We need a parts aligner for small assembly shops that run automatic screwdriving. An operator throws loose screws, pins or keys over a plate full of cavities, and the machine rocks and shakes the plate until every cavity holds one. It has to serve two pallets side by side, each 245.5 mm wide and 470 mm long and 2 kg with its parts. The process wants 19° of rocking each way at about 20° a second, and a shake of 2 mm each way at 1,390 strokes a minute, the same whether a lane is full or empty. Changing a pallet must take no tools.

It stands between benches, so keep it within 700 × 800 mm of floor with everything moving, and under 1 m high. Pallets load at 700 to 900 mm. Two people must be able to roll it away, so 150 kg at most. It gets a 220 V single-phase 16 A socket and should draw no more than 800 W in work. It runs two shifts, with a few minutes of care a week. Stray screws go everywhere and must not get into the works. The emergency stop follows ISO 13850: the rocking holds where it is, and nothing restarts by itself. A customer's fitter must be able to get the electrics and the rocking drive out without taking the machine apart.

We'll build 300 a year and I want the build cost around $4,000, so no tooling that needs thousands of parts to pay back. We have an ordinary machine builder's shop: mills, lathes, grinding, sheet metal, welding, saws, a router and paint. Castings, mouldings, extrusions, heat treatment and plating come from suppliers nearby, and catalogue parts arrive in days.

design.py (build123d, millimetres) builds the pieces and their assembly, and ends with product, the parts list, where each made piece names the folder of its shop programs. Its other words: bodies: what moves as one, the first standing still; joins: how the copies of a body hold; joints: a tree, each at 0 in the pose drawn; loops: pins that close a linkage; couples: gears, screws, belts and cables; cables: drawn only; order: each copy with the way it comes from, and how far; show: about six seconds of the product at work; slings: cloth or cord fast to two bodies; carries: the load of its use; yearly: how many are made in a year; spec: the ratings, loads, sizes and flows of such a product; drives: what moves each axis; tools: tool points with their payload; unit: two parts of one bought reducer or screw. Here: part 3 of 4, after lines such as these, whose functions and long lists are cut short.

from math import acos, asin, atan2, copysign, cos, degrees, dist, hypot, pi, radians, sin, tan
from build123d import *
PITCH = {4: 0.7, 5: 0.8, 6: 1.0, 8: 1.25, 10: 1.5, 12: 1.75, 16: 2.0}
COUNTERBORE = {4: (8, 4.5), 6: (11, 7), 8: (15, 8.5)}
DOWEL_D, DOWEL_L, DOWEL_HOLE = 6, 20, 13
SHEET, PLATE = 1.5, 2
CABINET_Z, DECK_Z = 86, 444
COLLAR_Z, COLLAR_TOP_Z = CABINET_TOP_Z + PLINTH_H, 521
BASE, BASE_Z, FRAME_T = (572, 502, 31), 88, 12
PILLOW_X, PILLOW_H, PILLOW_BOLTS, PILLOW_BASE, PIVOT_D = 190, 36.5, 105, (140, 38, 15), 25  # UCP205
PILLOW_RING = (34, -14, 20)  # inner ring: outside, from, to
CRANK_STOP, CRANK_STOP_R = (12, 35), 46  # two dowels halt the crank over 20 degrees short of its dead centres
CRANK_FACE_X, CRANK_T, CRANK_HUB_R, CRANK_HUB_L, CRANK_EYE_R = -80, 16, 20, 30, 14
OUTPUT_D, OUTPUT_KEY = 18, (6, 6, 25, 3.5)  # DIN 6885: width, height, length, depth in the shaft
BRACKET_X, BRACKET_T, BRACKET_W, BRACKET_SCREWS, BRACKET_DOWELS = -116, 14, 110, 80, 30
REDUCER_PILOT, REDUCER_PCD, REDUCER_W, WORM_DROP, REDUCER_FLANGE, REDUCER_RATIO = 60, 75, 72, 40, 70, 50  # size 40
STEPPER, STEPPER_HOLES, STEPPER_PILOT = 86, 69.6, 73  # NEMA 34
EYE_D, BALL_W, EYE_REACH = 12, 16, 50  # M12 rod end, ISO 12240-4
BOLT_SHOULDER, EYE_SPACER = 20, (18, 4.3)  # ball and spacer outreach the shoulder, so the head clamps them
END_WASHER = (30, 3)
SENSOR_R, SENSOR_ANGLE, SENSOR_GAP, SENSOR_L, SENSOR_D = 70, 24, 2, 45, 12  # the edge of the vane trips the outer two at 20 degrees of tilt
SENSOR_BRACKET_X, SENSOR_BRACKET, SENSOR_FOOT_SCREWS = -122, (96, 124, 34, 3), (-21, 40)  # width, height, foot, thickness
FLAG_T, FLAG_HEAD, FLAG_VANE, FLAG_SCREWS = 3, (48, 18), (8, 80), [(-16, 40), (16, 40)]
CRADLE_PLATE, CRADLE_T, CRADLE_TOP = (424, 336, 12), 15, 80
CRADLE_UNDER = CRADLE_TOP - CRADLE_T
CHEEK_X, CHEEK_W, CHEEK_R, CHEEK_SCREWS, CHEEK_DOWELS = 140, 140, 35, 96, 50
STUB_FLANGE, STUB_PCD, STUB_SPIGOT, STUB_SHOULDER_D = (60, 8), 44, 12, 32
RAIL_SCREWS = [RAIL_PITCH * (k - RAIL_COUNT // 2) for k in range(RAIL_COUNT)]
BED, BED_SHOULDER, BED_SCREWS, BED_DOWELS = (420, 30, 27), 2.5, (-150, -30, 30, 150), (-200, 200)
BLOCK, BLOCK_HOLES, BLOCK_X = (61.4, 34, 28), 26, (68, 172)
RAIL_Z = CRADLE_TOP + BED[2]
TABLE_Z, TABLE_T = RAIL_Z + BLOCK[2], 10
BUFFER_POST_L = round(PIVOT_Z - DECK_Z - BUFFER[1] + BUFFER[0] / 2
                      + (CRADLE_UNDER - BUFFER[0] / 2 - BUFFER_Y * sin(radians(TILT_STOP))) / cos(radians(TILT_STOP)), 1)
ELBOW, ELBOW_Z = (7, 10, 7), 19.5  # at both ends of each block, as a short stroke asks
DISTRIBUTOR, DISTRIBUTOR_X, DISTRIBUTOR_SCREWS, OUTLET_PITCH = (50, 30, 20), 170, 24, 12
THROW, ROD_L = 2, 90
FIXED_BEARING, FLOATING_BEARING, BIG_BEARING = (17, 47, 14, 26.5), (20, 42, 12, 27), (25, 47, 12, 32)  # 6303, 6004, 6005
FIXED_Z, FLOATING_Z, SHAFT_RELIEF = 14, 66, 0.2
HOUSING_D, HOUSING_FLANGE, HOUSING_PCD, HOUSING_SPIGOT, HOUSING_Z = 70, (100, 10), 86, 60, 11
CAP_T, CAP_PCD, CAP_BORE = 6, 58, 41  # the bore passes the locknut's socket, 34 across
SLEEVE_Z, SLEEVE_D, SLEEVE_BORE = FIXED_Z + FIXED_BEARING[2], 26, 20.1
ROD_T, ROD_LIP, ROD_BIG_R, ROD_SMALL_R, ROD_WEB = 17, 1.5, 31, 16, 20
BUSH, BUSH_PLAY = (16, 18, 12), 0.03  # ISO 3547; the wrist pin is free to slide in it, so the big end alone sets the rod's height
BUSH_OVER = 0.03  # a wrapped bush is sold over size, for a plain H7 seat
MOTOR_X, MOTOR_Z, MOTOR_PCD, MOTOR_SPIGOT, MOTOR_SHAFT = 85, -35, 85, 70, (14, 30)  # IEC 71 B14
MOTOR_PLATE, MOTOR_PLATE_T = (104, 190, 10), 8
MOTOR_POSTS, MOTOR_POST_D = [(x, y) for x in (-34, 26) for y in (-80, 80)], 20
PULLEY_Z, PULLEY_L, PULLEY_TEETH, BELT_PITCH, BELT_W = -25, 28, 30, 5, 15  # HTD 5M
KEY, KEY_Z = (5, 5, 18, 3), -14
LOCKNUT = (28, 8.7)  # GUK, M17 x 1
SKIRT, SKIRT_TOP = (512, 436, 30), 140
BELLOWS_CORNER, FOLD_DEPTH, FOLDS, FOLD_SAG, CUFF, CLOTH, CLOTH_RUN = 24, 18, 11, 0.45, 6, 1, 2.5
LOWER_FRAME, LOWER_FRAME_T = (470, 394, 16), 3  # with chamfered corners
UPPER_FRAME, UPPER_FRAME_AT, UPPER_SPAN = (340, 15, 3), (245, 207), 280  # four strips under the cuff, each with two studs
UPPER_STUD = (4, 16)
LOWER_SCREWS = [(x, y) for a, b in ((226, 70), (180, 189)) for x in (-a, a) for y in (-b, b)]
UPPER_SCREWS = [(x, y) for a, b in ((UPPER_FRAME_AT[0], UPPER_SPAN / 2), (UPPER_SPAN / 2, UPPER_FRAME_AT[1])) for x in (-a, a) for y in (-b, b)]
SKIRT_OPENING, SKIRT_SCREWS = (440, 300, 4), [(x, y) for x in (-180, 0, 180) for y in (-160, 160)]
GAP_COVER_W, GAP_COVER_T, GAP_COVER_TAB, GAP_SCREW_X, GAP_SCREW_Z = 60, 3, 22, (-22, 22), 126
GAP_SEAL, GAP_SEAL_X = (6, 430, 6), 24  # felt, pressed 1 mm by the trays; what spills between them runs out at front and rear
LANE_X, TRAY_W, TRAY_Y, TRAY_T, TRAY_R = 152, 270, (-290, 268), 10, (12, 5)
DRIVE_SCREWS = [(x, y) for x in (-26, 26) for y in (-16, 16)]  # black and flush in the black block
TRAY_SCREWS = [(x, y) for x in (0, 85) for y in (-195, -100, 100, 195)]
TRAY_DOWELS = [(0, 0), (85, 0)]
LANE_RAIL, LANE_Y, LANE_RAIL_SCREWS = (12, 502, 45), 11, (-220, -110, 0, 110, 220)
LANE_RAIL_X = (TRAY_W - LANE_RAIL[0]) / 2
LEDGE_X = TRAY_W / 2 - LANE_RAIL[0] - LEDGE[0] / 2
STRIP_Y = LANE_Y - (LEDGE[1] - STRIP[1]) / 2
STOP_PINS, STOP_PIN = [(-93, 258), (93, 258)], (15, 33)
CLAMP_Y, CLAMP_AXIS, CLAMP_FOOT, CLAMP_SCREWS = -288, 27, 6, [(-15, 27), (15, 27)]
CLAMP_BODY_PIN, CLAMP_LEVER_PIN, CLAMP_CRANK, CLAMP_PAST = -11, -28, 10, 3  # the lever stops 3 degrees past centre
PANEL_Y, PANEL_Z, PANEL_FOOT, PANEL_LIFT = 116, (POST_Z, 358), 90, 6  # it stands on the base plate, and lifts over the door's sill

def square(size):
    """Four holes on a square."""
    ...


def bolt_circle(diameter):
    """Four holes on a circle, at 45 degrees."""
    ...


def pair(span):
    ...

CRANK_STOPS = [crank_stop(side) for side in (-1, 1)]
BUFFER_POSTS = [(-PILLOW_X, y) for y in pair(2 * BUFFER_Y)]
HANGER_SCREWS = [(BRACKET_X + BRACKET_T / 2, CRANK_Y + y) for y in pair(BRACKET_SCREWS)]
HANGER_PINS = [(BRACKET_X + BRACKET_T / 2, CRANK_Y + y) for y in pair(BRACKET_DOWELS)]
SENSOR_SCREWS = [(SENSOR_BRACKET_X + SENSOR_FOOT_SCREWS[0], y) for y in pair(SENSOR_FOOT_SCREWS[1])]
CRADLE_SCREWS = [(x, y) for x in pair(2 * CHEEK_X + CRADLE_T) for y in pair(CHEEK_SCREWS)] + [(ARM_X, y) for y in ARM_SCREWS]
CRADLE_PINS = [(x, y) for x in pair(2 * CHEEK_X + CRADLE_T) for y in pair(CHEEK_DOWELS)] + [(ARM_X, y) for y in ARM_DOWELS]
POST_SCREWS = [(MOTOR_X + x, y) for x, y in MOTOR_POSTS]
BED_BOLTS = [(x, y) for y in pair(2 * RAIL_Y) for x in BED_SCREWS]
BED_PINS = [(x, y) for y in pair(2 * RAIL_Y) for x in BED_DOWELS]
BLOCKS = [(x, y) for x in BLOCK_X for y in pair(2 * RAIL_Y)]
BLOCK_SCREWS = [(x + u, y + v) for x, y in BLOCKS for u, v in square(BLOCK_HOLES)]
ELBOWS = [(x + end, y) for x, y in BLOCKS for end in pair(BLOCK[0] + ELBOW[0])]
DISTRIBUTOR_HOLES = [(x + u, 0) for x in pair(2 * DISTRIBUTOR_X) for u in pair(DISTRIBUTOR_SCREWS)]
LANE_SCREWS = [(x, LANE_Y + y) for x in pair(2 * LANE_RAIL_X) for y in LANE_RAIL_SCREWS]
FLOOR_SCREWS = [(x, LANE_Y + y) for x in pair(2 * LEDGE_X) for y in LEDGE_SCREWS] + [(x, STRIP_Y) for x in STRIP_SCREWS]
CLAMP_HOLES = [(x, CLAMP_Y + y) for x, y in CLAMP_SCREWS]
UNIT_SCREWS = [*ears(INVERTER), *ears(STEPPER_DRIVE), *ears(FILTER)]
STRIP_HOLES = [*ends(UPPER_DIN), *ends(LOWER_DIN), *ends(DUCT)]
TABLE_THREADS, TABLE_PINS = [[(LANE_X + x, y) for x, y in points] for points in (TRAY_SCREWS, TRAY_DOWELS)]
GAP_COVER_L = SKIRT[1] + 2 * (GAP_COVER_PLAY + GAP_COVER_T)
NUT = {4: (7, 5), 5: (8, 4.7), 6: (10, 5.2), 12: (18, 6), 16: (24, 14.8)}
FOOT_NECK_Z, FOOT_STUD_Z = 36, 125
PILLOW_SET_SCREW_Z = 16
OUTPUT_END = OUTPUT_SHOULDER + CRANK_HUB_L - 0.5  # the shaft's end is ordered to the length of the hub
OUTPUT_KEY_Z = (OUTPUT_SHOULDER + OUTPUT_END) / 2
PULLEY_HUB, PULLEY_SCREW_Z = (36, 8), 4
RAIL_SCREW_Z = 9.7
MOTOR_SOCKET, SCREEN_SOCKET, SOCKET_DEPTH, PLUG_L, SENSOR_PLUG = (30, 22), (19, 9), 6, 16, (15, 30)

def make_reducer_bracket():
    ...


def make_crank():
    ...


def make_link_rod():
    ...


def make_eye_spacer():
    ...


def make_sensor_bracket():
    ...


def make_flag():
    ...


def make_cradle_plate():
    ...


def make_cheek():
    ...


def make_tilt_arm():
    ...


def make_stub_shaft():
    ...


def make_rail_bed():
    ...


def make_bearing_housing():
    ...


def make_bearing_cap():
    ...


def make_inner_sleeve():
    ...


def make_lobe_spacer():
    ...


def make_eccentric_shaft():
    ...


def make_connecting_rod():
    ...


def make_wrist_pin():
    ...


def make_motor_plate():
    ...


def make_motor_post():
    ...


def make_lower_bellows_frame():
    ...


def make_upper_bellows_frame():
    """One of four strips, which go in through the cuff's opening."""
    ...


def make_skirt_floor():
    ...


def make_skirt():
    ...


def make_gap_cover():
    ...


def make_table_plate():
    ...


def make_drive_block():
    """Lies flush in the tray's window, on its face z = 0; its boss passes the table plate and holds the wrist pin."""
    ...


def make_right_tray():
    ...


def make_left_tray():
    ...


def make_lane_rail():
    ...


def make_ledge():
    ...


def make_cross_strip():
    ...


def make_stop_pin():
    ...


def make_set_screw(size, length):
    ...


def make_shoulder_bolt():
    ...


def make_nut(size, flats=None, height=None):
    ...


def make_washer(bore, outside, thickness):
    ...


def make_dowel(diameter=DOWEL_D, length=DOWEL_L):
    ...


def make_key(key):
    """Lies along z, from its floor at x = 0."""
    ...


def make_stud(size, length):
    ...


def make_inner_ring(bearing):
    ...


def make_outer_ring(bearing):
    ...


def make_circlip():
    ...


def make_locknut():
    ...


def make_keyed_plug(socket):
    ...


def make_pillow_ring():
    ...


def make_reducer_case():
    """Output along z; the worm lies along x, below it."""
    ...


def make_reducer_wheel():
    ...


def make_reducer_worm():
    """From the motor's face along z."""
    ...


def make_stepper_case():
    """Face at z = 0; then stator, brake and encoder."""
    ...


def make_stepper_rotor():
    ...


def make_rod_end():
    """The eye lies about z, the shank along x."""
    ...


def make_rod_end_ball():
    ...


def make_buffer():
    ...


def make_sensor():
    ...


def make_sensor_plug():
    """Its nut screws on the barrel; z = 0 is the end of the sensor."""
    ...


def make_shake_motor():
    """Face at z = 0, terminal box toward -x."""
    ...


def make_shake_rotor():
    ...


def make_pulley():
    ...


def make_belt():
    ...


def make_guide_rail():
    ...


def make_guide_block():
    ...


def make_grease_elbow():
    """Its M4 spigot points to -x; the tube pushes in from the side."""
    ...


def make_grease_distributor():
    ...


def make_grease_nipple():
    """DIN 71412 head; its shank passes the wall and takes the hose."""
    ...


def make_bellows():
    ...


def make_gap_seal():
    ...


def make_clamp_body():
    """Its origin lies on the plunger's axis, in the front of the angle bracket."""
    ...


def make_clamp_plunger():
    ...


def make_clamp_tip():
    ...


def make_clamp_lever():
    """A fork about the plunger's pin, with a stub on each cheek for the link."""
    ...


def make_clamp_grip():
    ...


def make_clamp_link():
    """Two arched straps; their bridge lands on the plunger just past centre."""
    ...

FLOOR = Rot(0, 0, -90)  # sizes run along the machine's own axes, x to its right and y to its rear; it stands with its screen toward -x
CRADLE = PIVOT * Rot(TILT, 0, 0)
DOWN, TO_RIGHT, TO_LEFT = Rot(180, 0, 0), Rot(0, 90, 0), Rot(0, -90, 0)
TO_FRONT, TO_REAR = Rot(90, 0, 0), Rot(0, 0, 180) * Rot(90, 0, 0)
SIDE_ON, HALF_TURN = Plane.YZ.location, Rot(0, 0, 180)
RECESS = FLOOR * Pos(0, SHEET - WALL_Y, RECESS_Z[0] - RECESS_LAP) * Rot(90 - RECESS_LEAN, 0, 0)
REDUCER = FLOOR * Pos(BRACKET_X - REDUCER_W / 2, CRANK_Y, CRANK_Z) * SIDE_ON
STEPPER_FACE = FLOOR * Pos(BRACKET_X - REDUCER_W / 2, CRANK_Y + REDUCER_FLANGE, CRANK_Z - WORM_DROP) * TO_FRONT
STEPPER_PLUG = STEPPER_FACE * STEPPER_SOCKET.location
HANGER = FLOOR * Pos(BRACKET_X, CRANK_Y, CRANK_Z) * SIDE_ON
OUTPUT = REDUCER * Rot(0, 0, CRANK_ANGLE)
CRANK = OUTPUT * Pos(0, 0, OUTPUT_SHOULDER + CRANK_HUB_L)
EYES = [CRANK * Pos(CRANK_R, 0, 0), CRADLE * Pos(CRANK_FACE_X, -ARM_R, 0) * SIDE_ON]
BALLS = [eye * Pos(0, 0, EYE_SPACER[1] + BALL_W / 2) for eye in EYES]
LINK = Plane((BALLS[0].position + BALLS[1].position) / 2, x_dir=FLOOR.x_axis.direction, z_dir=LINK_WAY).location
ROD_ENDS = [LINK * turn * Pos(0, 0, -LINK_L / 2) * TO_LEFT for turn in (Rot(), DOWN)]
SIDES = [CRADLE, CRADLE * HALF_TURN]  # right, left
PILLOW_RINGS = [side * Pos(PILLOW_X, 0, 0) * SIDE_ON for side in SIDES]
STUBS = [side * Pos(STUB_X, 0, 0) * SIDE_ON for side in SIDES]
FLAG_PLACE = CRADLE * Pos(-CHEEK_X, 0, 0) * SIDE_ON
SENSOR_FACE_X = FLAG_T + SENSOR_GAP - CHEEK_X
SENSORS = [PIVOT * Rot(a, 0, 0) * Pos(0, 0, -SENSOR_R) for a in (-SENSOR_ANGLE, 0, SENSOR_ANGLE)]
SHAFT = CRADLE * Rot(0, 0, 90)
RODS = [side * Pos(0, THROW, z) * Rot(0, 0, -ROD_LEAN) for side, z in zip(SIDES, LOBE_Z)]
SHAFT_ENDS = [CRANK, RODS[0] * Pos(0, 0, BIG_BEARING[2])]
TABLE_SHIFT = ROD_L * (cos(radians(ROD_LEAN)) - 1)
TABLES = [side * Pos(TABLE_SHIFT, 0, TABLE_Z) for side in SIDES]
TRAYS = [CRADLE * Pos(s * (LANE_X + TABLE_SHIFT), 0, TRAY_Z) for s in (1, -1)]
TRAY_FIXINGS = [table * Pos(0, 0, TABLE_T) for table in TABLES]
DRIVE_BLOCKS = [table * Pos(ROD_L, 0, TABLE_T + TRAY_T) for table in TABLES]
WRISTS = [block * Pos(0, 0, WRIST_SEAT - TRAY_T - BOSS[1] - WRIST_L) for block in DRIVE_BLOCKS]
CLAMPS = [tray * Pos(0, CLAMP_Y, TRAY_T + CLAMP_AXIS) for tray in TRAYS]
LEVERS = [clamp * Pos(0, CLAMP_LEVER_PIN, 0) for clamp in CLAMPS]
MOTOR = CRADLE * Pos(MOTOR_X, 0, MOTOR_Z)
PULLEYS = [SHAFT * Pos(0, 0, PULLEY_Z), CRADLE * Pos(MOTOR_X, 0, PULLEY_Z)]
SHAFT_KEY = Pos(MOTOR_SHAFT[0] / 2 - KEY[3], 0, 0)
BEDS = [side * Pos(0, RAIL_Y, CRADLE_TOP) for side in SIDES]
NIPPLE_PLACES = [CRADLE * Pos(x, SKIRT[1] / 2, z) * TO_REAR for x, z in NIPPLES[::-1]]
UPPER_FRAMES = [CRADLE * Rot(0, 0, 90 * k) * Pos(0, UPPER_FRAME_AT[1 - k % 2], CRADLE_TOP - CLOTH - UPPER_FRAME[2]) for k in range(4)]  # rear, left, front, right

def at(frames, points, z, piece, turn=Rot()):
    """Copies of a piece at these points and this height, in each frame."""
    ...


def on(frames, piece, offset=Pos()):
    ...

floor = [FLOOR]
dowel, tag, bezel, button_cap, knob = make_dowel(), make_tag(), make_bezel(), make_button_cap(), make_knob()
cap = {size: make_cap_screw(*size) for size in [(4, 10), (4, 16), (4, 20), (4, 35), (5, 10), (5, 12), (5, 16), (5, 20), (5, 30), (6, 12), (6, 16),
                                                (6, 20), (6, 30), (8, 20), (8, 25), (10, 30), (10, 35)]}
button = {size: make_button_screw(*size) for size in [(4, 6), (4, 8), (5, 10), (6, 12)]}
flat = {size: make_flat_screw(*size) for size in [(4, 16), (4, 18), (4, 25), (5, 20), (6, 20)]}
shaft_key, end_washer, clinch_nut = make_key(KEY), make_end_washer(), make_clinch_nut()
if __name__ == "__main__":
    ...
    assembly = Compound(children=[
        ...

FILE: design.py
        *at(floor, BUFFER_POSTS, DECK_Z + BUFFER_POST_L, make_buffer()),  # Buffer
        FLOOR * Pos(SENSOR_BRACKET_X, 0, DECK_Z) * make_sensor_bracket(),  # Sensor bracket-1
        *at(floor, SENSOR_SCREWS, DECK_Z + SENSOR_BRACKET[3], cap[5, 12]),  # Sensor screw
        *on(SENSORS, make_sensor(), Pos(SENSOR_FACE_X, 0, 0) * TO_RIGHT),  # Sensor
        *at(SENSORS, [(SENSOR_BRACKET_X - NUT[12][1], 0), (SENSOR_BRACKET_X + SENSOR_BRACKET[3], 0)], 0, make_nut(12), TO_RIGHT),  # Sensor nut
        *on(SENSORS, make_sensor_plug(), Pos(SENSOR_FACE_X + SENSOR_L, 0, 0) * TO_RIGHT),  # Sensor plug

        HANGER * make_reducer_bracket(),  # Reducer bracket-1
        *at(floor, HANGER_SCREWS, DECK_Z, cap[8, 25]),  # Bracket screw
        *at(floor, HANGER_PINS, DECK_Z - FRAME_T - DOWEL_L / 2, dowel),  # Bracket dowel
        *at([HANGER], CRANK_STOPS, 0, make_dowel(*CRANK_STOP)),  # Crank stop
        REDUCER * make_reducer_case(),  # Reducer case-1
        *at([HANGER], bolt_circle(REDUCER_PCD), BRACKET_T - COUNTERBORE[6][1], cap[6, 16]),  # Reducer screw
        STEPPER_FACE * make_stepper_case(),  # Stepper case-1
        *at([STEPPER_FACE], square(STEPPER_HOLES), -10, cap[5, 20], DOWN),  # Stepper screw
        STEPPER_PLUG * make_keyed_plug(MOTOR_SOCKET),  # Stepper plug-1
        STEPPER_FACE * make_stepper_rotor(),  # Stepper rotor-1
        STEPPER_FACE * SHAFT_KEY * Pos(0, 0, KEY_Z - MOTOR_Z - 1) * shaft_key,  # Stepper key-1
        STEPPER_FACE * make_reducer_worm(),  # Reducer worm-1
        OUTPUT * make_reducer_wheel(),  # Reducer wheel-1
        OUTPUT * Pos(OUTPUT_D / 2 - OUTPUT_KEY[3], 0, OUTPUT_KEY_Z) * make_key(OUTPUT_KEY),  # Crank key-1
        CRANK * DOWN * make_crank(),  # Crank-1
        *on(SHAFT_ENDS, end_washer),  # End washer
        *on(SHAFT_ENDS, cap[6, 16], Pos(0, 0, END_WASHER[1])),  # End screw
        *on(EYES, make_eye_spacer()),  # Eye spacer
        *on(BALLS, make_rod_end_ball()),  # Rod end ball
        *on(BALLS, make_shoulder_bolt(), Pos(0, 0, BALL_W / 2)),  # Shoulder bolt
        *on(ROD_ENDS, make_rod_end()),  # Rod end
        *on(ROD_ENDS, make_nut(12), Pos(EYE_REACH, 0, 0) * TO_RIGHT),  # Link nut
        LINK * make_link_rod(),  # Link rod-1

        CRADLE * Pos(0, 0, CRADLE_UNDER) * make_cradle_plate(),  # Cradle plate-1
        *on(SIDES, make_cheek(), Pos(CHEEK_X, 0, 0) * SIDE_ON),  # Cheek
        CRADLE * Pos(CRANK_FACE_X - CRADLE_T, 0, 0) * SIDE_ON * make_tilt_arm(),  # Tilt arm-1
        *at([CRADLE], CRADLE_SCREWS, CRADLE_TOP - COUNTERBORE[8][1], cap[8, 20]),  # Cradle screw
        *at([CRADLE], CRADLE_PINS, CRADLE_UNDER - DOWEL_L / 2, dowel),  # Cradle dowel
        *on(STUBS, make_stub_shaft()),  # Stub shaft
        *at(STUBS, bolt_circle(STUB_PCD), STUB_FLANGE[1], cap[6, 20]),  # Stub screw
        *on(PILLOW_RINGS, make_pillow_ring()),  # Pillow ring
        *on(PILLOW_RINGS, make_set_screw(6, 6), Pos(0, PIVOT_D / 2 + 6, PILLOW_SET_SCREW_Z) * TO_REAR),  # Pillow set screw
        FLAG_PLACE * make_flag(),  # Flag-1
        *at([FLAG_PLACE], FLAG_SCREWS, FLAG_T, cap[5, 12]),  # Flag screw
        *on(BEDS, make_rail_bed()),  # Rail bed
        *at([CRADLE], BED_BOLTS, RAIL_Z - COUNTERBORE[6][1], cap[6, 30]),  # Bed screw
        *at([CRADLE], BED_PINS, CRADLE_TOP - DOWEL_L / 2, dowel),  # Bed dowel
        *on(BEDS, make_guide_rail(), Pos(0, 0, BED[2])),  # Guide rail
        *at(BEDS, [(x, 0) for x in RAIL_SCREWS], BED[2] + RAIL_SCREW_Z, cap[4, 20]),  # Rail screw
        *at(SIDES, [(DISTRIBUTOR_X, 0)], CRADLE_TOP, make_grease_distributor()),  # Grease distributor
        *at([CRADLE], DISTRIBUTOR_HOLES, CRADLE_TOP + DISTRIBUTOR[2], cap[5, 30]),  # Distributor screw

        CRADLE * make_bearing_housing(),  # Bearing housing-1
        *at([CRADLE], bolt_circle(HOUSING_PCD), CRADLE_UNDER - HOUSING_FLANGE[1], cap[6, 20], DOWN),  # Housing screw
        CRADLE * Pos(0, 0, FIXED_Z) * make_outer_ring(FIXED_BEARING),  # Main outer ring-1
        SHAFT * Pos(0, 0, FIXED_Z) * make_inner_ring(FIXED_BEARING),  # Main inner ring-1
        CRADLE * Pos(0, 0, FLOATING_Z) * make_outer_ring(FLOATING_BEARING),  # Floating outer ring-1
        SHAFT * Pos(0, 0, FLOATING_Z) * make_inner_ring(FLOATING_BEARING),  # Floating inner ring-1
        SHAFT * Pos(0, 0, SLEEVE_Z) * make_inner_sleeve(),  # Inner sleeve-1
        SHAFT * Pos(0, 0, FLOATING_Z + FLOATING_BEARING[2]) * make_lobe_spacer(),  # Lobe spacer-1
        CRADLE * Pos(0, 0, HOUSING_Z) * make_bearing_cap(),  # Bearing cap-1
        *at([CRADLE], bolt_circle(CAP_PCD), HOUSING_Z - CAP_T, flat[4, 16], DOWN),  # Cap screw
        SHAFT * make_eccentric_shaft(),  # Eccentric shaft-1
        SHAFT * Pos(0, 0, FIXED_Z - LOCKNUT[1]) * make_locknut(),  # Locknut-1
        *on([SHAFT * Pos(0, 0, KEY_Z), MOTOR * Pos(0, 0, KEY_Z - MOTOR_Z - 1)], shaft_key, SHAFT_KEY),  # Pulley key
        *on(PULLEYS, make_pulley()),  # Pulley
        *on(PULLEYS, make_set_screw(5, 10), Pos(0, -MOTOR_SHAFT[0] / 2 - 10, PULLEY_SCREW_Z) * TO_FRONT),  # Pulley set screw
        CRADLE * Pos(MOTOR_X / 2, 0, PULLEY_Z + (PULLEY_L + PULLEY_HUB[1]) / 2) * make_belt(),  # Belt-1
        MOTOR * make_shake_motor(),  # Shake motor-1
        MOTOR * make_shake_rotor(),  # Shake rotor-1
        MOTOR * make_motor_plate(),  # Motor plate-1
        *at([MOTOR], bolt_circle(MOTOR_PCD), MOTOR_PLATE_T, cap[6, 16]),  # Motor screw
        *at([MOTOR], MOTOR_POSTS, MOTOR_PLATE_T, make_motor_post()),  # Motor post
        *at([CRADLE], POST_SCREWS, CRADLE_TOP - COUNTERBORE[8][1], cap[8, 20]),  # Post screw
        *at([MOTOR], MOTOR_POSTS, 0, make_washer(8.4, 16, 1.6), DOWN),  # Slot washer
        *at([MOTOR], MOTOR_POSTS, -1.6, cap[8, 25], DOWN),  # Slot screw

        *on(RODS, make_connecting_rod(), Pos(0, 0, -ROD_LIP)),  # Connecting rod
        *on(RODS, make_outer_ring(BIG_BEARING)),  # Big end outer ring
        *on(RODS, make_inner_ring(BIG_BEARING)),  # Big end inner ring
        *on(RODS, make_circlip(), Pos(0, 0, BIG_BEARING[2])),  # Big end circlip
        *on(RODS, make_washer(BUSH[0] + BUSH_PLAY, BUSH[1] + BUSH_OVER, BUSH[2]), Pos(ROD_L, 0, 0)),  # Small end bush
        *on(WRISTS, make_wrist_pin()),  # Wrist pin

        *on(DRIVE_BLOCKS, make_drive_block(), DOWN),  # Drive block
        *on(DRIVE_BLOCKS, flat[6, 20]),  # Wrist screw
        *at(DRIVE_BLOCKS, DRIVE_SCREWS, 0, flat[5, 20]),  # Drive screw

        FLOOR * Pos(0, 0, COLLAR_TOP_Z) * make_bellows(),  # Bellows-1
        FLOOR * Pos(0, 0, COLLAR_TOP_Z + CLOTH) * make_lower_bellows_frame(),  # Lower bellows frame-1
        *at(floor, LOWER_SCREWS, COLLAR_TOP_Z + CLOTH + LOWER_FRAME_T, button[4, 8]),  # Lower frame screw
        *on(UPPER_FRAMES, make_upper_bellows_frame()),  # Upper bellows frame
        *at(UPPER_FRAMES, [(x, 0) for x in pair(UPPER_SPAN)], 0, make_stud(*UPPER_STUD)),  # Upper frame stud
        *at([CRADLE], UPPER_SCREWS, CRADLE_TOP + PLATE, make_nut(4)),  # Upper frame nut
        CRADLE * Pos(0, 0, CRADLE_TOP) * make_skirt_floor(),  # Skirt floor-1
        CRADLE * make_skirt(),  # Skirt-1
        *at([CRADLE], SKIRT_SCREWS, CRADLE_TOP + PLATE, cap[5, 12]),  # Skirt screw
        CRADLE * Pos(0, 0, SKIRT_TOP) * make_gap_cover(),  # Gap cover-1
        *at(SIDES, [(x, SHEET - SKIRT[1] / 2) for x in GAP_SCREW_X], GAP_SCREW_Z, clinch_nut, TO_REAR),  # Gap cover nut
        *at(SIDES, [(x, -GAP_COVER_L / 2) for x in GAP_SCREW_X], GAP_SCREW_Z, button[4, 8], TO_FRONT),  # Gap cover screw
        *at(SIDES, [(GAP_SEAL_X, 0)], SKIRT_TOP, make_gap_seal()),  # Gap seal
        *on(NIPPLE_PLACES, make_grease_nipple()),  # Grease nipple
        *on(NIPPLE_PLACES, make_nut(6), Pos(0, 0, -SHEET) * DOWN),  # Nipple nut

        *at(TABLES, BLOCKS, -BLOCK[2], make_guide_block()),  # Guide block
        *[table * Pos(*place, ELBOW_Z - BLOCK[2]) * Rot(0, 0, 180 * (1 - k % 2)) * elbow
          for elbow in [make_grease_elbow()] for table in TABLES for k, place in enumerate(ELBOWS)],  # Grease elbow
        *on(TABLES, make_table_plate()),  # Table plate
        *at(TABLES, BLOCK_SCREWS, TABLE_T - COUNTERBORE[4][1], cap[4, 10]),  # Block screw
        TRAYS[0] * make_right_tray(),  # Right tray-1
        TRAYS[1] * make_left_tray(),  # Left tray-1
        *at(TABLES, TABLE_PINS, 0, dowel),  # Tray dowel
        *at(TRAY_FIXINGS, TABLE_THREADS, TRAY_T, flat[5, 20]),  # Tray screw
        *at(TRAYS, [(x, LANE_Y) for x in pair(2 * LANE_RAIL_X)], TRAY_T, make_lane_rail()),  # Lane rail
        *at(TRAYS, LANE_SCREWS, 0, flat[4, 25], DOWN),  # Lane screw
        *at(TRAYS, [(x, LANE_Y) for x in pair(2 * LEDGE_X)], TRAY_T, make_ledge()),  # Ledge
        *at(TRAYS, [(0, STRIP_Y)], TRAY_T, make_cross_strip()),  # Cross strip
        *at(TRAYS, FLOOR_SCREWS, 0, flat[4, 18], DOWN),  # Ledge screw
        *at(TRAYS, STOP_PINS, TRAY_T, make_stop_pin()),  # Stop pin
        *at(TRAYS, STOP_PINS, 0, flat[6, 20], DOWN),  # Stop screw
        *on(CLAMPS, make_clamp_body()),  # Clamp body
        *at(TRAYS, CLAMP_HOLES, TRAY_T + CLAMP_FOOT, cap[5, 16]),  # Clamp screw
        *on(CLAMPS, make_clamp_plunger()),  # Clamp plunger
        *on(CLAMPS, make_clamp_tip()),  # Clamp tip
        *on(CLAMPS, make_clamp_link()),  # Clamp link
        *on(LEVERS, make_clamp_lever()),  # Clamp lever
        *on(LEVERS, make_clamp_grip()),  # Clamp grip
    ])


# ================================================================ product
def n(name, *numbers):
    """Copies by name: n("Post", 4) gives all four, n("Post", 3, 4) the third to the fourth."""
    first, last = numbers if len(numbers) == 2 else (1, *(numbers or (1,)))
    return [f"{name}-{k}" for k in range(first, last + 1)]


def half(name, count, k):
    """The copies on the right table (k = 0) or on the left one (k = 1)."""
    return n(name, k * count + 1, (k + 1) * count)


def point(frame, *xyz):
    return [round(v, 4) for v in (frame * Pos(*(xyz or (0, 0, 0)))).position]


def way(frame, *xyz):
    return [round(b - a, 6) for a, b in zip(frame.position, (frame * Pos(*xyz)).position)]


def spot(frame, *xyz):
    """A point along the machine's own axes."""
    return point(FLOOR.inverse() * frame, *xyz)


def moves(*legs):
    return [way(FLOOR, *leg) for leg in legs]


def made(name, material, finish):
    return {name: {"folder": name.lower().replace(" ", "_"), "material": material, "finish": finish}}


def bought(name, finish, material, grams, *threads, **more):
    return {"bought": name, "finish": finish, "material": material, "grams": grams, **({"threads": list(threads)} if threads else {}), **more}


def thread(size, start, end, male=False, pitch=None):
    return {"male": male, "d": size, "pitch": pitch or PITCH[size], "from": list(start), "to": list(end)}


def tapped(points, size, start, end):
    return [thread(size, (*p, start), (*p, end)) for p in points]


def put(copies, toward, travel, **more):
    return {"put": copies, "from": toward, "travel": travel, **more}


def group(name, *steps):
    return {"group": name, "steps": list(steps)}


WHITE, BLACK, ORANGE, ZINC = "#f1f0ea paint", "black paint", "#cf6a24 plastic", "zinc steel"
S235, DC01, C45, FREE, ALU, LAMINATE = "mild steel S235", "steel DC01", "steel C45", "free-cutting steel 11SMnPb30", "aluminium 6061-T6", "phenolic laminate"
MADE = {
    (S235, BLACK): ["Base plate", "Post", "Side tube", "Deck", "Plate upright"],
    (DC01, WHITE): ["Cabinet shell", "Cabinet top", "Screen panel", "Recess cheek", "Collar", "Collar ledge", "Rear door", "Skirt", "Skirt floor"],
    (S235, WHITE): ["Collar plinth", "Gap cover"],
    ("galvanised steel DX51D", ZINC): ["Electrical plate"],
    (S235, ZINC): ["Pivot stand", "Reducer bracket", "Sensor bracket", "Flag", "Motor plate", "Lower bellows frame", "Upper bellows frame"],
    (C45, "blackened steel"): ["Crank", "Link rod", "Stub shaft"],
    ("alloy steel 42CrMo4", "blackened steel"): ["Eccentric shaft"],  # as sold, about 30 HRC: only bearing rings sit on it
    ("alloy steel 42CrMo4", "steel"): ["Wrist pin"],  # induction-hardened and ground where the bush runs
    (FREE, "blackened steel"): ["Eye spacer", "End washer", "Inner sleeve", "Lobe spacer"],
    (FREE, ZINC): ["Buffer post", "Motor post"],
    ("stainless steel 303", "stainless steel"): ["Stop pin"],
    (ALU, "anodised aluminium"): ["Cradle plate", "Cheek", "Tilt arm", "Rail bed", "Bearing housing", "Bearing cap", "Connecting rod", "Table plate"],
    (ALU, BLACK): ["Drive block"],
    (LAMINATE, ORANGE): ["Right tray", "Left tray", "Lane rail", "Ledge", "Cross strip"],
}
STANDARD = {
    "ISO4762 M4x10": ["Block screw", "Saddle screw"], "ISO4762 M4x16": ["Earth bar screw"], "ISO4762 M4x20": ["Rail screw"], "ISO4762 M4x35": ["Fan screw"],
    "ISO4762 M5x10": ["Earth screw"], "ISO4762 M5x12": ["Sensor screw", "Flag screw", "Skirt screw"], "ISO4762 M5x30": ["Distributor screw"],
    "ISO4762 M5x20": ["Stepper screw"], "ISO4762 M6x12": ["Cabinet screw"], "ISO4762 M6x16": ["End screw", "Motor screw", "Reducer screw"],
    "ISO4762 M6x20": ["Stub screw", "Housing screw"], "ISO4762 M6x30": ["Bed screw"],
    "ISO4762 M8x20": ["Cradle screw", "Post screw"], "ISO4762 M8x25": ["Buffer screw", "Bracket screw", "Slot screw"],
    "ISO4762 M10x30": ["Stand screw"], "ISO4762 M10x35": ["Pillow bolt"],
    "ISO7380 M4x6": ["DIN rail screw", "Duct screw"],
    "ISO7380 M4x8": ["Door screw", "Unit screw", "Lower frame screw", "Gap cover screw"],
    "ISO7380 M5x10": ["Plate screw"], "ISO7380 M6x12": ["Caster screw"],
    "ISO10642 M4x16": ["Cap screw"], "ISO10642 M4x18": ["Ledge screw"], "ISO10642 M4x25": ["Lane screw"], "ISO10642 M6x20": ["Stop screw"],
    "ISO4026 M5x10": ["Pulley set screw"], "ISO4026 M6x6": ["Pillow set screw"],
    "ISO2338 6x20": ["Stand dowel", "Bracket dowel", "Cradle dowel", "Bed dowel", "Tray dowel"], "ISO2338 12x35": ["Crank stop"],
    "ISO10511 M4": ["Fan nut", "Upper frame nut"], "ISO4032 M5": ["Earth nut"], "ISO4032 M6": ["Nipple nut"], "ISO4032 M16": ["Foot nut"],
    "ISO4035 M12": ["Link nut"], "ISO4035 M12x1": ["Sensor nut"],
    "ISO7089 M8": ["Slot washer"], "ISO7089 M10": ["Pillow washer"], "ISO7089 M16": ["Foot washer"],
    "CLINCH M4": ["Door nut", "Collar nut", "Plate nut", "Gap cover nut"], "STUD M5x12": ["Earth stud"], "STUD M4x16": ["Upper frame stud"],
    "BEARING 6004": ["Floating outer ring", "Floating inner ring"],
    "BEARING 6005": ["Big end outer ring", "Big end inner ring"],  # all sealed, with C3 clearance for their tight seats
}
FOOT, CASTER, GUIDE = "levelling foot M16, 110 mm", "swivel caster 50 mm, 75 kg", "linear guide HGH15CA"
PILLOW, EYE, WORM_GEAR = "pillow block bearing UCP205", "rod end SI12 M12", "worm gearbox reducer NMRV040 50:1 with output shaft"
TILT_MOTOR = "closed-loop stepper motor NEMA 34, 2 N m, 48 V 4 A, with encoder and 24 V power-off brake"
MAIN_BEARING = "ball bearing 6303-2RS C3, 17 x 47 x 14"
SHAKE_MOTOR = "induction motor IEC 71 B14, 4-pole, 3 x 220 V 370 W 1.9 A"
TOGGLE, TOUCH = "push-pull toggle clamp 36202 on angle bracket, 900 N, 20 mm stroke", "touchscreen 7 inch, 24 V 7 W"
START, RESET, STOP = "lit push button 22 mm, green, 24 V", "push button 22 mm, yellow", "emergency stop button 22 mm, 40 mm mushroom"
SELECTOR, MAIN_SWITCH = "selector switch 22 mm", "isolator switch, 2-pole, 250 V 16 A"
BARREL, BARREL_NUT = thread(22, (0, 0, 0), (0, 0, -14), True, 1), thread(22, (0, 0, 0), (0, 0, -14), False, 1)
BOUGHT = {
    "Foot disc": bought(FOOT, "#262422 rubber", "cast iron", 700),
    "Foot stud": bought(FOOT, ZINC, S235, 170, thread(16, (0, 0, FOOT_NECK_Z + 16), (0, 0, FOOT_STUD_Z), True)),
    "Caster fork": bought(CASTER, BLACK, S235, 260), "Caster wheel": bought(CASTER, "black plastic", "PA6", 50), "Caster axle": bought(CASTER, ZINC, S235, 18),
    "Deck grommet": bought("rubber grommet 25 mm for a 12 mm wall", "black rubber", "rubber EPDM", 4),
    "Earth bar": bought("earth terminal bar, 6 ways, 4 mm2", "brass", "brass C360", 42),
    "Cable saddle": bought("cable routing ring 22 x 57", "grey plastic", "PA6 V0", 5), "Mains plug": bought("mains plug with earth, 250 V 16 A", "black plastic", "PVC", 40),
    "Fan": bought("fan 80 x 25, 24 V 2 W", "black plastic", "PBT-GF30", 80), "Earth lug": bought("ring terminal M5", "brass", "copper", 2),
    "Toothed washer": bought("toothed lock washer DIN 6797 A 5.3", ZINC, "spring steel", 0.2),
    "Screen case": bought(TOUCH, "#b4b4b2 plastic", "ABS", 480), "Screen front": bought(TOUCH, "#1c2233 plastic", "PET", 20),
    "Display": bought(TOUCH, "#e4ecfa plastic", "glass", 100), "Screen clip": bought("panel clip with screw, for the touchscreen", ZINC, DC01, 5),
    "Start bezel": bought(START, "chrome", "zinc", 20, BARREL), "Start cap": bought(START, "#22b85a plastic", "PC", 4),
    "Reset bezel": bought(RESET, "chrome", "zinc", 20, BARREL), "Reset cap": bought(RESET, "#dcb417 plastic", "PC", 4),
    "Stop bezel": bought(STOP, "chrome", "zinc", 20, BARREL), "Stop mushroom": bought(STOP, "#cf1c30 plastic", "PC", 12),
    "Selector bezel": bought(SELECTOR, "black plastic", "PA6", 10, BARREL), "Selector knob": bought(SELECTOR, "black plastic", "PA6", 5),
    "Contact block": bought("contact block with collar nut, two contacts, 24 V 3 A", "dark grey plastic", "PA6 V0", 30, BARREL_NUT),
    "Green tag": bought("self-adhesive legend tag 40 x 15", "#14561f plastic", "PVC", 0.4),
    "Yellow tag": bought("self-adhesive legend tag 40 x 15, yellow", "#dcb417 plastic", "PVC", 0.4),
    "Red tag": bought("self-adhesive legend tag 40 x 15, red", "#b8161f plastic", "PVC", 0.4),
    "Isolator bezel": bought(MAIN_SWITCH, "#dcb417 plastic", "PA6", 10, BARREL), "Isolator knob": bought(MAIN_SWITCH, "#cf1c30 plastic", "PA6", 5),
    "Isolator block": bought("isolator contact block, 2-pole with earth terminal, 250 V 16 A", "dark grey plastic", "PA6 V0", 90, BARREL_NUT),
    "Gland": bought("cable gland M16 for 5 to 10 mm cord", "black plastic", "PA6", 8, thread(16, (0, 0, 0), (0, 0, -8), True, 1.5)),
    "Gland nut": bought("gland locknut M16 x 1.5", "black plastic", "PA6", 2, thread(16, (0, 0, 0), (0, 0, 5), False, 1.5)),
    "Long DIN rail": bought("DIN rail TS35, 400 long", ZINC, DC01, 140), "Short DIN rail": bought("DIN rail TS35, 184 long", ZINC, DC01, 65),
    "Wire duct": bought("slotted wire duct 40 x 60", "grey plastic", "PVC", 90),
    "Breaker": bought("circuit breaker, 2-pole, C16, 230 V 16 A", "white plastic", "PA6 V0", 210),
    "Contactor": bought("contactor 12 A AC-3, 20 A AC-1, with mirror contact, coil 24 V DC", "dark grey plastic", "PA6 V0", 350),
    "Safety relay": bought("safety relay, two channels, monitored manual reset, status output, 24 V", "#dcb417 plastic", "PA6 V0", 190),
    "Brake relay": bought("relay on socket, coil 24 V, 8 A, with diode", "#3a66b0 plastic", "PA6 V0", 60),
    "Control supply": bought("power supply 220 V to 24 V 2.5 A", "#3a66b0 plastic", "PC V0", 330),
    "PLC": bought("PLC 24 V, 12 inputs, 8 transistor outputs, 2 serial ports", "light grey plastic", "PC V0", 450),
    "Terminal strip": bought("terminal blocks 2.5 mm2, 8 ways with earth", "grey plastic", "PA6 V0", 90),
    "Control terminals": bought("double-level terminal blocks 1.5 mm2, 6 ways, for 24 V and 0 V", "#3a66b0 plastic", "PA6 V0", 60),
    "Power socket": bought("coded socket for DIN rail, 6-pole with earth, 400 V 16 A", "grey plastic", "PA6 V0", 55),
    "Power plug": bought("coded plug, 6-pole with leading earth, 400 V 16 A", "black plastic", "PA6 V0", 25),
    "Signal socket": bought("coded socket for DIN rail, 17-pole, 10 A", "grey plastic", "PA6 V0", 55),
    "Signal plug": bought("coded plug, 17-pole, 10 A", "light grey plastic", "PA6 V0", 25),
    "Inverter": bought("inverter 220 V single-phase, 0.4 kW 2.8 A", "dark grey plastic", "PC V0", 750),
    "Stepper drive": bought("closed-loop stepper drive 48 V, 4 A peak, with ready and alarm output", "black plastic", ALU, 280),
    "Mains filter": bought("mains filter 250 V 16 A", ZINC, DC01, 260),
    "Drive supply": bought("power supply for DIN rail, 220 V to 48 V 3.2 A, inrush 35 A", "aluminium", ALU, 520),
    "Pillow housing": bought(PILLOW, "#2f5f4a paint", "cast iron", 690),
    "Pillow ring": bought(PILLOW, "steel", "bearing steel 100Cr6", 110, thread(6, (0, PILLOW_RING[0] / 2, PILLOW_SET_SCREW_Z), (0, PIVOT_D / 2, PILLOW_SET_SCREW_Z))),
    "Buffer": bought("urethane buffer 30 x 30 with M8 stud", "#d9a520 rubber", "TPU", 35, thread(8, (0, 0, 0), (0, 0, -14), True)),
    "Sensor": bought("inductive proximity sensor M12, 4 mm, 24 V", "chrome", "brass C360", 25, thread(12, (0, 0, 0), (0, 0, SENSOR_L - 5), True, 1)),
    "Sensor plug": bought("sensor plug M12, A-coded, 4-pole", "black plastic", "PA6", 9, thread(12, (0, 0, -12), (0, 0, -5), False, 1)),
    "Stepper plug": bought("keyed plug, 12-pole, 10 A", "black plastic", "PA6 V0", 20), "Screen plug": bought("keyed plug, 9-pole", "grey plastic", "PA6 V0", 10),
    "Reducer case": bought(WORM_GEAR, "#3d6aa8 paint", "aluminium A380", 1500, *tapped(bolt_circle(REDUCER_PCD), 6, REDUCER_W / 2, REDUCER_W / 2 - 10),
                           *[thread(5, (REDUCER_FLANGE, y - WORM_DROP, z), (REDUCER_FLANGE - 12, y - WORM_DROP, z)) for y, z in square(STEPPER_HOLES)]),
    "Reducer wheel": bought(WORM_GEAR, "steel", C45, 800, *tapped([(0, 0)], 6, OUTPUT_END, OUTPUT_END - 16)),
    "Reducer worm": bought(WORM_GEAR, "steel", "case-hardening steel 16MnCr5", 200),
    "Stepper case": bought(TILT_MOTOR, BLACK, S235, 2100), "Stepper rotor": bought(TILT_MOTOR, "steel", C45, 620),
    "Stepper key": bought("parallel key DIN 6885 A 5 x 5 x 18", "steel", C45, 3.3), "Pulley key": bought("parallel key DIN 6885 A 5 x 5 x 18", "steel", C45, 3.3),
    "Crank key": bought("parallel key DIN 6885 A 6 x 6 x 25", "steel", C45, 6.7),
    "Rod end": bought(EYE, ZINC, C45, 90, thread(12, (EYE_REACH, 0, 0), (EYE_REACH - 22, 0, 0))), "Rod end ball": bought(EYE, "steel", "bearing steel 100Cr6", 25),
    "Shoulder bolt": bought("shoulder bolt ISO 7379 12 x 20, M10", "blackened steel", "alloy steel 42CrMo4", 43,
                            thread(10, (0, 0, -BOLT_SHOULDER), (0, 0, -BOLT_SHOULDER - 16), True)),
    "Guide rail": bought(GUIDE, "steel", "bearing steel 100Cr6", 610),
    "Guide block": bought(GUIDE, "steel", "bearing steel 100Cr6", 180, *tapped(square(BLOCK_HOLES), 4, BLOCK[2], BLOCK[2] - 5),
                          *[thread(4, (end * BLOCK[0] / 2, 0, ELBOW_Z), (end * (BLOCK[0] / 2 - 5), 0, ELBOW_Z)) for end in (1, -1)]),
    "Grease elbow": bought("swivel elbow M4 for 3 mm grease tube", "brass", "brass C360", 3, thread(4, (-ELBOW[0] / 2, 0, 0), (-ELBOW[0] / 2 - 4, 0, 0), True)),
    "Grease distributor": bought("progressive grease distributor, 8 outlets", "aluminium", ALU, 90),
    "Grease nipple": bought("bulkhead grease nipple DIN 71412, M6, for 4 mm hose", ZINC, FREE, 6, thread(6, (0, 0, 0), (0, 0, -10), True)),
    "Main outer ring": bought(MAIN_BEARING, "steel", "bearing steel 100Cr6", 80), "Main inner ring": bought(MAIN_BEARING, "steel", "bearing steel 100Cr6", 35),
    "Small end bush": bought("PTFE-lined wrapped plain bush ISO 3547, 16 x 18 x 12", "bronze", "phosphor bronze", 5),
    "Locknut": bought("self-locking shaft nut GUK M17 x 1, with nylon insert", "steel", C45, 20, thread(FIXED_BEARING[0], (0, 0, 0), (0, 0, LOCKNUT[1]), False, 1)),
    "Pulley": bought("timing pulley HTD 5M, 30 teeth, bore 14 with keyway", "aluminium", ALU, 100,
                     thread(5, (0, -PULLEY_HUB[0] / 2, PULLEY_SCREW_Z), (0, -MOTOR_SHAFT[0] / 2, PULLEY_SCREW_Z))),
    "Belt": bought("timing belt HTD 320-5M-15", "black rubber", "rubber CR", 18),
    "Shake motor": bought(SHAKE_MOTOR, "#5b7f9e paint", "aluminium A380", 4500, *tapped(bolt_circle(MOTOR_PCD), 6, 0, -12)),
    "Shake rotor": bought(SHAKE_MOTOR, "steel", C45, 1800),
    "Big end circlip": bought("circlip DIN 472 47 x 1.75", "blackened steel", "spring steel", 6, flexible=True),
    "Wrist screw": {"bought": "ISO10642 M6x20", "finish": ZINC}, "Drive screw": {"bought": "ISO10642 M5x20", "finish": "blackened steel"},
    "Gap seal": bought("self-adhesive felt strip 6 x 6, 430 long", "light grey plastic", "felt", 4),
    "Bellows": bought("rectangular pleated bellows 512 x 436, coated cloth, 50 to 260 long", "#111111 rubber", "fabric", 650),
    "Tray screw": {"bought": "ISO10642 M5x20", "finish": "blackened steel"}, "Clamp screw": {"bought": "ISO4762 M5x16", "finish": "blackened steel"},
    "Clamp body": bought(TOGGLE, ZINC, S235, 180), "Clamp plunger": bought(TOGGLE, ZINC, S235, 48), "Clamp link": bought(TOGGLE, ZINC, S235, 12),
    "Clamp lever": bought(TOGGLE, ZINC, S235, 35), "Clamp grip": bought(TOGGLE, "#d4121c plastic", "PVC", 14), "Clamp tip": bought(TOGGLE, "#1838b8 plastic", "TPU", 11),
}

RIGHT, LEFT, REAR, FRONT = way(FLOOR, 1, 0, 0), way(FLOOR, -1, 0, 0), way(FLOOR, 0, 1, 0), way(FLOOR, 0, -1, 0)
ABOVE, FLOORWARD = [0, 0, 1], [0, 0, -1]
UP, BELOW, AFT, FORE = way(CRADLE, 0, 0, 1), way(CRADLE, 0, 0, -1), way(CRADLE, 0, 1, 0), way(CRADLE, 0, -1, 0)
OUT_OF_RECESS, BEHIND_RECESS = way(RECESS, 0, 0, 1), way(RECESS, 0, 0, -1)
HANDS, OUTWARD, INWARD = ("right", "left"), (RIGHT, LEFT), (LEFT, RIGHT)
TRAY_NAMES = ("Right tray-1", "Left tray-1")


def table_bodies(k, hand):
    one = lambda *names: [f"{name}-{k + 1}" for name in names]
    counts = {"Guide block": len(BLOCKS), "Block screw": len(BLOCK_SCREWS), "Tray dowel": len(TRAY_DOWELS), "Tray screw": len(TRAY_SCREWS),
              "Lane rail": 2, "Lane screw": len(LANE_SCREWS), "Ledge": 2, "Ledge screw": len(FLOOR_SCREWS), "Stop pin": 2, "Stop screw": 2,
              "Clamp screw": 2, "Drive screw": len(DRIVE_SCREWS), "Grease elbow": len(ELBOWS)}
    return {
        f"{hand} rod": one("Connecting rod", "Big end outer ring", "Big end circlip", "Small end bush"),
        f"{hand} table": [TRAY_NAMES[k], *one("Table plate", "Cross strip", "Clamp body", "Wrist pin", "Drive block", "Wrist screw"),
                          *[copy for name, count in counts.items() for copy in half(name, count, k)]],
        f"{hand} plunger": one("Clamp plunger", "Clamp tip"), f"{hand} lever": one("Clamp lever", "Clamp grip"), f"{hand} clamp link": one("Clamp link"),
    }


def table_joints(k, hand):
    return [
        {"name": f"{hand} big end", "type": "hinge", "on": "eccentric", "moves": f"{hand} rod", "at": point(RODS[k]), "axis": UP},
        {"name": f"{hand} table", "type": "slide", "on": "cradle", "moves": f"{hand} table", "at": point(TABLES[k], LANE_X, 0, 0), "axis": OUTWARD[k],
         "range": [-THROW - TABLE_SHIFT, THROW - TABLE_SHIFT]},
        {"name": f"{hand} plunger", "type": "slide", "on": f"{hand} table", "moves": f"{hand} plunger", "at": point(CLAMPS[k]), "axis": FORE,
         "range": [0, 2 * CLAMP_CRANK]},
        {"name": f"{hand} clamp", "type": "hinge", "on": f"{hand} plunger", "moves": f"{hand} lever", "at": point(LEVERS[k]), "axis": LEFT,
         "range": [0, 180], "holds_by": [f"Clamp link-{k + 1}", f"Clamp plunger-{k + 1}"]},
        {"name": f"{hand} clamp link", "type": "hinge", "on": f"{hand} table", "moves": f"{hand} clamp link", "at": point(CLAMPS[k], 0, CLAMP_BODY_PIN, 0), "axis": RIGHT},
    ]


def rod_steps(k, hand):
    c = k + 1
    return group(f"{hand} rod", {"put": [f"Connecting rod-{c}"]}, put([f"Big end outer ring-{c}", f"Big end inner ring-{c}"], UP, 25),
                 put([f"Big end circlip-{c}"], UP, 10), put([f"Small end bush-{c}"], UP, 25))


def block_steps(k):
    """Each guide block gets its two elbows, and slides onto its rail."""
    steps = []
    for j, block in enumerate(half("Guide block", len(BLOCKS), k)):
        inner, outer = half("Grease elbow", len(ELBOWS), k)[2 * j:2 * j + 2]
        steps += [group(block, {"put": [block]}, put([inner], INWARD[k], 10), put([outer], OUTWARD[k], 10)), put([f"@{block}"], OUTWARD[k], 190)]
    return steps


def strip_steps(k):
    """A strip with its studs goes in through the cuff's opening, and up against the cloth."""
    strip, frame = f"Upper bellows frame-{k + 1}", UPPER_FRAMES[k]
    return [group(strip, {"put": [strip]}, put(half("Upper frame stud", 2, k), BELOW, 20)),
            {"put": [f"@{strip}"], "path": [way(frame, 0, 0, -14), way(frame, 0, -40, 0), way(frame, 0, 0, 40)]}]


def table_steps(k, hand):
    """The table slides until its bore stands over the rod's bush; then the drive block goes in with its pin."""
    c = k + 1
    return [put([f"Table plate-{c}"], UP, 40), put(half("Block screw", len(BLOCK_SCREWS), k), UP, 20), put(half("Tray dowel", 2, k), UP, 25),
            group(f"{hand} wrist", {"put": [f"Drive block-{c}"]}, put([f"Wrist pin-{c}"], BELOW, 30), put([f"Wrist screw-{c}"], UP, 25)),
            put([f"@{hand} wrist"], UP, 75), put(half("Drive screw", len(DRIVE_SCREWS), k), UP, 25)]


def tray_steps(k, hand):
    c = k + 1
    return [
        group(f"{hand} tray", {"put": [TRAY_NAMES[k]]}, put(half("Lane rail", 2, k), UP, 20), put(half("Lane screw", len(LANE_SCREWS), k), BELOW, 30),
              put(half("Ledge", 2, k), UP, 50), put([f"Cross strip-{c}"], UP, 50), put(half("Ledge screw", len(FLOOR_SCREWS), k), BELOW, 25),
              put(half("Stop pin", 2, k), UP, 50), put(half("Stop screw", 2, k), BELOW, 25),
              put([f"Clamp {part}-{c}" for part in ("body", "plunger", "tip", "link", "lever", "grip")], UP, 70), put(half("Clamp screw", 2, k), UP, 45)),
        put([f"@{hand} tray"], UP, 40), put(half("Tray screw", len(TRAY_SCREWS), k), UP, 25),
    ]


UPPER_UNITS = ["Breaker-1", "Contactor-1", "Safety relay-1", "Brake relay-1", "PLC-1", *n("Power socket", 2), *n("Signal socket", 4)]
LOWER_UNITS = ["Terminal strip-1", "Control supply-1", "Control terminals-1", "Drive supply-1"]
# Every screw, set screw and nut of the tilt drive, the cradle and the tables is set with medium threadlocker.
# Earth pads, threads and bearing faces are masked when a piece is coated. The cradle lies upside down until the shaft's locknut is on.
# Service: the two nipples at the rear feed anti-fretting grease to both ends of every guide block, once a week.
ORDER = [
    {"put": ["Base plate-1"]}, put(n("Post", 4), ABOVE, 30), put(n("Side tube", 2), ABOVE, 30), put(n("Plate upright", 2), ABOVE, 30), put(["Deck-1"], ABOVE, 30),
    put(["Earth bar-1"], REAR, 20), put(n("Earth bar screw", 2), REAR, 20),
    *[put([f"Caster {part}-{k}" for part in ("fork", "wheel", "axle")], FLOORWARD, 20) for k in range(1, 5)], put(n("Caster screw", 16), FLOORWARD, 20),
    *[step for k in range(1, 5) for step in (
        group(f"foot {k}", {"put": [f"Foot disc-{k}", f"Foot stud-{k}"]}, put([f"Foot nut-{k}"], ABOVE, 60), put([f"Foot washer-{k}"], ABOVE, 50)), put([f"@foot {k}"], FLOORWARD, 45))],
    put(["Earth lug-1"], ABOVE, 10), put(["Toothed washer-1"], ABOVE, 10), put(["Earth screw-1"], ABOVE, 20), put(n("Deck grommet", 2), ABOVE, 20),
    put(["Gland-2"], ABOVE, 20), put(n("Cable saddle", 2), FLOORWARD, 10), {"put": n("Saddle screw", 2), "path": moves((0, 0, -80), (0, -400, 0))},
    put(n("Stand dowel", 4), ABOVE, 20), put(n("Pivot stand", 2), ABOVE, 20), {"put": n("Stand screw", 4), "path": moves((0, 0, -110), (0, -460, 0))},
    put(n("Buffer post", 2), ABOVE, 20), {"put": n("Buffer screw", 2), "path": moves((0, 0, -60), (0, -460, 0))}, put(n("Buffer", 2), ABOVE, 20),
    group("sensors", {"put": ["Sensor bracket-1"]}, put(n("Sensor", 3), RIGHT, 30), put(n("Sensor nut", 6)[::2], LEFT, 20), put(n("Sensor nut", 6)[1::2], RIGHT, 40),
          put(n("Sensor plug", 3), RIGHT, 20)),
    put(["@sensors"], ABOVE, 20), put(n("Sensor screw", 2), ABOVE, 20),
    group("stepper", {"put": ["Stepper case-1", "Stepper rotor-1"]}, put(["Stepper key-1"], RIGHT, 15)),
    group("bracket", {"put": ["Reducer bracket-1"]}, put(n("Bracket dowel", 2), ABOVE, 20), put(n("Crank stop", 2), RIGHT, 20)),
    group("tilt drive", {"put": ["Reducer case-1", "Reducer wheel-1", "Reducer worm-1"]}, put(["@stepper"], REAR, 40), put(n("Stepper screw", 4), REAR, 25),
          put(["@bracket"], RIGHT, 45), put(n("Reducer screw", 4), RIGHT, 30),
          put(["Crank key-1"], way(CRANK, 1, 0, 0), 15), put(["Crank-1"], RIGHT, 35), put(["End washer-1"], RIGHT, 10), put(["End screw-1"], RIGHT, 20)),
    {"put": ["@tilt drive"], "path": moves((0, 0, -90), (0, 420, 0))}, put(n("Bracket screw", 2), ABOVE, 30), put(["Stepper plug-1"], FLOORWARD, 12),
    rod_steps(0, "right"), rod_steps(1, "left"),
    group("eccentric", {"put": ["Eccentric shaft-1"]}, put(["@left rod"], BELOW, 175), put(["Lobe spacer-1"], BELOW, 115),
          put(["Floating outer ring-1", "Floating inner ring-1"], BELOW, 110), put(["Inner sleeve-1"], BELOW, 100),
          put(["@right rod"], UP, 40), put(["End washer-2"], UP, 10), put(["End screw-2"], UP, 20)),
    group("housing", {"put": ["Bearing housing-1"]}, put(["Main outer ring-1", "Main inner ring-1"], BELOW, 25), put(["Bearing cap-1"], BELOW, 15),
          put(n("Cap screw", 4), BELOW, 20)),
    group("motor", {"put": ["Shake motor-1", "Shake rotor-1"]}, put(["Motor plate-1"], UP, 40), put(n("Motor screw", 4), UP, 25),
          put(["Pulley key-2"], RIGHT, 15), put(["Pulley-2"], UP, 30), put(["Pulley set screw-2"], FORE, 20)),
    *[group(f"cheek {k + 1}", {"put": [f"Cheek-{k + 1}"]}, put([f"Stub shaft-{k + 1}"], OUTWARD[k], 20), put(half("Stub screw", 4, k), OUTWARD[k], 25),
            put([f"Pillow housing-{k + 1}", f"Pillow ring-{k + 1}"], OUTWARD[k], 45), put([f"Pillow set screw-{k + 1}"], UP, 70),
            *([put(["Flag-1"], RIGHT, 10), put(n("Flag screw", 2), RIGHT, 20)] if k else [])) for k in (0, 1)],
    group("cradle", {"put": ["Cradle plate-1"]}, put(n("Cradle dowel", 6), BELOW, 20), put(["@cheek 1"], BELOW, 20), put(["@cheek 2"], BELOW, 20),
          put(["Tilt arm-1"], BELOW, 20), put(n("Cradle screw", 6), UP, 30), put(n("Motor post", 4), BELOW, 20), put(n("Post screw", 4), UP, 30),
          put(["Earth lug-2"], BELOW, 10), put(["Toothed washer-2"], BELOW, 10), put(["Earth screw-2"], BELOW, 20), put(["@housing"], BELOW, 25), put(n("Housing screw", 4), BELOW, 25),
          put(["@eccentric"], UP, 115), put(["Locknut-1"], BELOW, 45), put(["Pulley key-1"], AFT, 15), put(["Pulley-1"], BELOW, 35), put(["Pulley set screw-1"], RIGHT, 20),
          put(["@motor"], BELOW, 60), put(n("Slot washer", 4), BELOW, 10), put(n("Slot screw", 4), BELOW, 30),
          {"put": ["Belt-1"], "in_place": "wound"},  # an endless belt, lifted over the flanges with the motor slid in
          put(n("Bed dowel", 4), UP, 20), put(n("Rail bed", 2), UP, 20), put(n("Bed screw", 8), UP, 40), put(n("Guide rail", 2), UP, 20), put(n("Rail screw", 14), UP, 30),
          *block_steps(0), *block_steps(1), put(n("Grease distributor", 2), UP, 20), put(n("Distributor screw", 4), UP, 35)),
    put(["@cradle"], ABOVE, 260), put(n("Pillow washer", 4), ABOVE, 10), put(n("Pillow bolt", 4), ABOVE, 40),
    group("link", {"put": ["Link rod-1"]}, put(["Link nut-1"], way(LINK, 0, 0, -1), 30), put(["Link nut-2"], way(LINK, 0, 0, 1), 30),
          put(["Rod end-1", "Rod end ball-1"], way(LINK, 0, 0, -1), 25), put(["Rod end-2", "Rod end ball-2"], way(LINK, 0, 0, 1), 25)),
    put(n("Eye spacer", 2), RIGHT, 10), {"put": ["@link"], "path": moves((20, 0, 0), (0, 45, 0), (0, 0, -183), (0, -200, 0))}, put(n("Shoulder bolt", 2), RIGHT, 40),
    group("electrics", {"put": ["Electrical plate-1"]}, put(n("Plate nut", len(UNIT_SCREWS + STRIP_HOLES)), FRONT, 10),
          put(["Long DIN rail-1", "Short DIN rail-1", "Wire duct-1"], REAR, 20), put(n("DIN rail screw", 6), REAR, 15), put(n("Duct screw", 3), REAR, 70),
          put(["Inverter-1", "Stepper drive-1", "Mains filter-1"], REAR, 20), put(n("Unit screw", 6), REAR, 15), put(UPPER_UNITS + LOWER_UNITS, REAR, 20)),
    group("collar ledge", {"put": ["Collar ledge-1"]}, put(n("Collar nut", 8), FLOORWARD, 10)),
    group("cabinet", {"put": ["Cabinet shell-1"]}, put(["Screen panel-1"], REAR, 60), put(n("Recess cheek", 2), REAR, 60), put(["Cabinet top-1"], ABOVE, 20),
          put(["Collar plinth-1"], ABOVE, 20), put(["Collar-1"], ABOVE, 20), put(["@collar ledge"], ABOVE, 20),
          put(n("Door nut", 6), FRONT, 10), put(["Earth stud-1"], REAR, 15),
          put(["Earth lug-3"], FRONT, 15), put(["Toothed washer-3"], FRONT, 15), put(["Earth nut-1"], FRONT, 15), put(["Gland-1"], REAR, 15), put(["Gland nut-1"], FRONT, 15),
          put(["Isolator bezel-1", "Isolator knob-1"], REAR, 20), put(["Isolator block-1"], FRONT, 20),
          put(["Screen case-1", "Screen front-1", "Display-1"], OUT_OF_RECESS, 45),
          *[{"put": n("Screen clip", 4)[k::2], "path": [way(RECESS, 0, lift, 0), way(RECESS, 0, 0, -45)]} for k, lift in enumerate((-8, 8))],
          put(["Screen plug-1"], BEHIND_RECESS, 12), put(["Selector bezel-1", "Selector knob-1"], OUT_OF_RECESS, 30), put(["Contact block-4"], BEHIND_RECESS, 60),
          put(["Start bezel-1", "Start cap-1"], FRONT, 20), put(["Reset bezel-1", "Reset cap-1"], FRONT, 20),
          put(["Stop bezel-1", "Stop mushroom-1"], FRONT, 20), put(n("Contact block", 3), REAR, 60),
          put(["Green tag-1", "Yellow tag-1", "Red tag-1"], FRONT, 5), put(["Green tag-2"], OUT_OF_RECESS, 10)),
    put(["@cabinet"], ABOVE, 700), put(n("Cabinet screw", 4), ABOVE, 90), {"put": ["@electrics"], "path": moves((0, 0, PANEL_LIFT), (0, 180, 0))},
    put(n("Plate screw", 4), REAR, 15), put(n("Power plug", 2) + n("Signal plug", 4), REAR, 12),
    group("bellows", {"put": ["Bellows-1"]}, put(["Lower bellows frame-1"], ABOVE, 200), *[step for k in range(4) for step in strip_steps(k)]),
    put(["@bellows"], ABOVE, 280), put(n("Lower frame screw", 8), ABOVE, 250),
    group("skirt", {"put": ["Skirt floor-1"]}, put(["Skirt-1"], UP, 20), put(n("Gap cover nut", 2), AFT, 10), put(n("Gap cover nut", 3, 4), FORE, 10),
          put(n("Grease nipple", 2), AFT, 15), put(n("Nipple nut", 2), FORE, 15)),
    put(["@skirt"], UP, 80), put(n("Skirt screw", 6), UP, 20), put(n("Upper frame nut", 8), UP, 15),
    put(["Gap cover-1"], UP, 30), put(n("Gap cover screw", 2), FORE, 10), put(n("Gap cover screw", 3, 4), AFT, 10), put(n("Gap seal", 2), UP, 10),
    *table_steps(0, "right"), *table_steps(1, "left"), *tray_steps(0, "right"), *tray_steps(1, "left"),
    group("door", {"put": ["Rear door-1"]}, put(["Earth stud-2"], REAR, 15), put(["Earth lug-4"], FRONT, 15), put(["Toothed washer-4"], FRONT, 15), put(["Earth nut-2"], FRONT, 15),
          put(["Fan-1"], FRONT, 10), put(n("Fan screw", 4), REAR, 40), put(n("Fan nut", 4), FRONT, 15)),
    put(["@door"], REAR, 45), put(n("Door screw", 6), REAR, 12), put(["Mains plug-1"], REAR, 30),
]
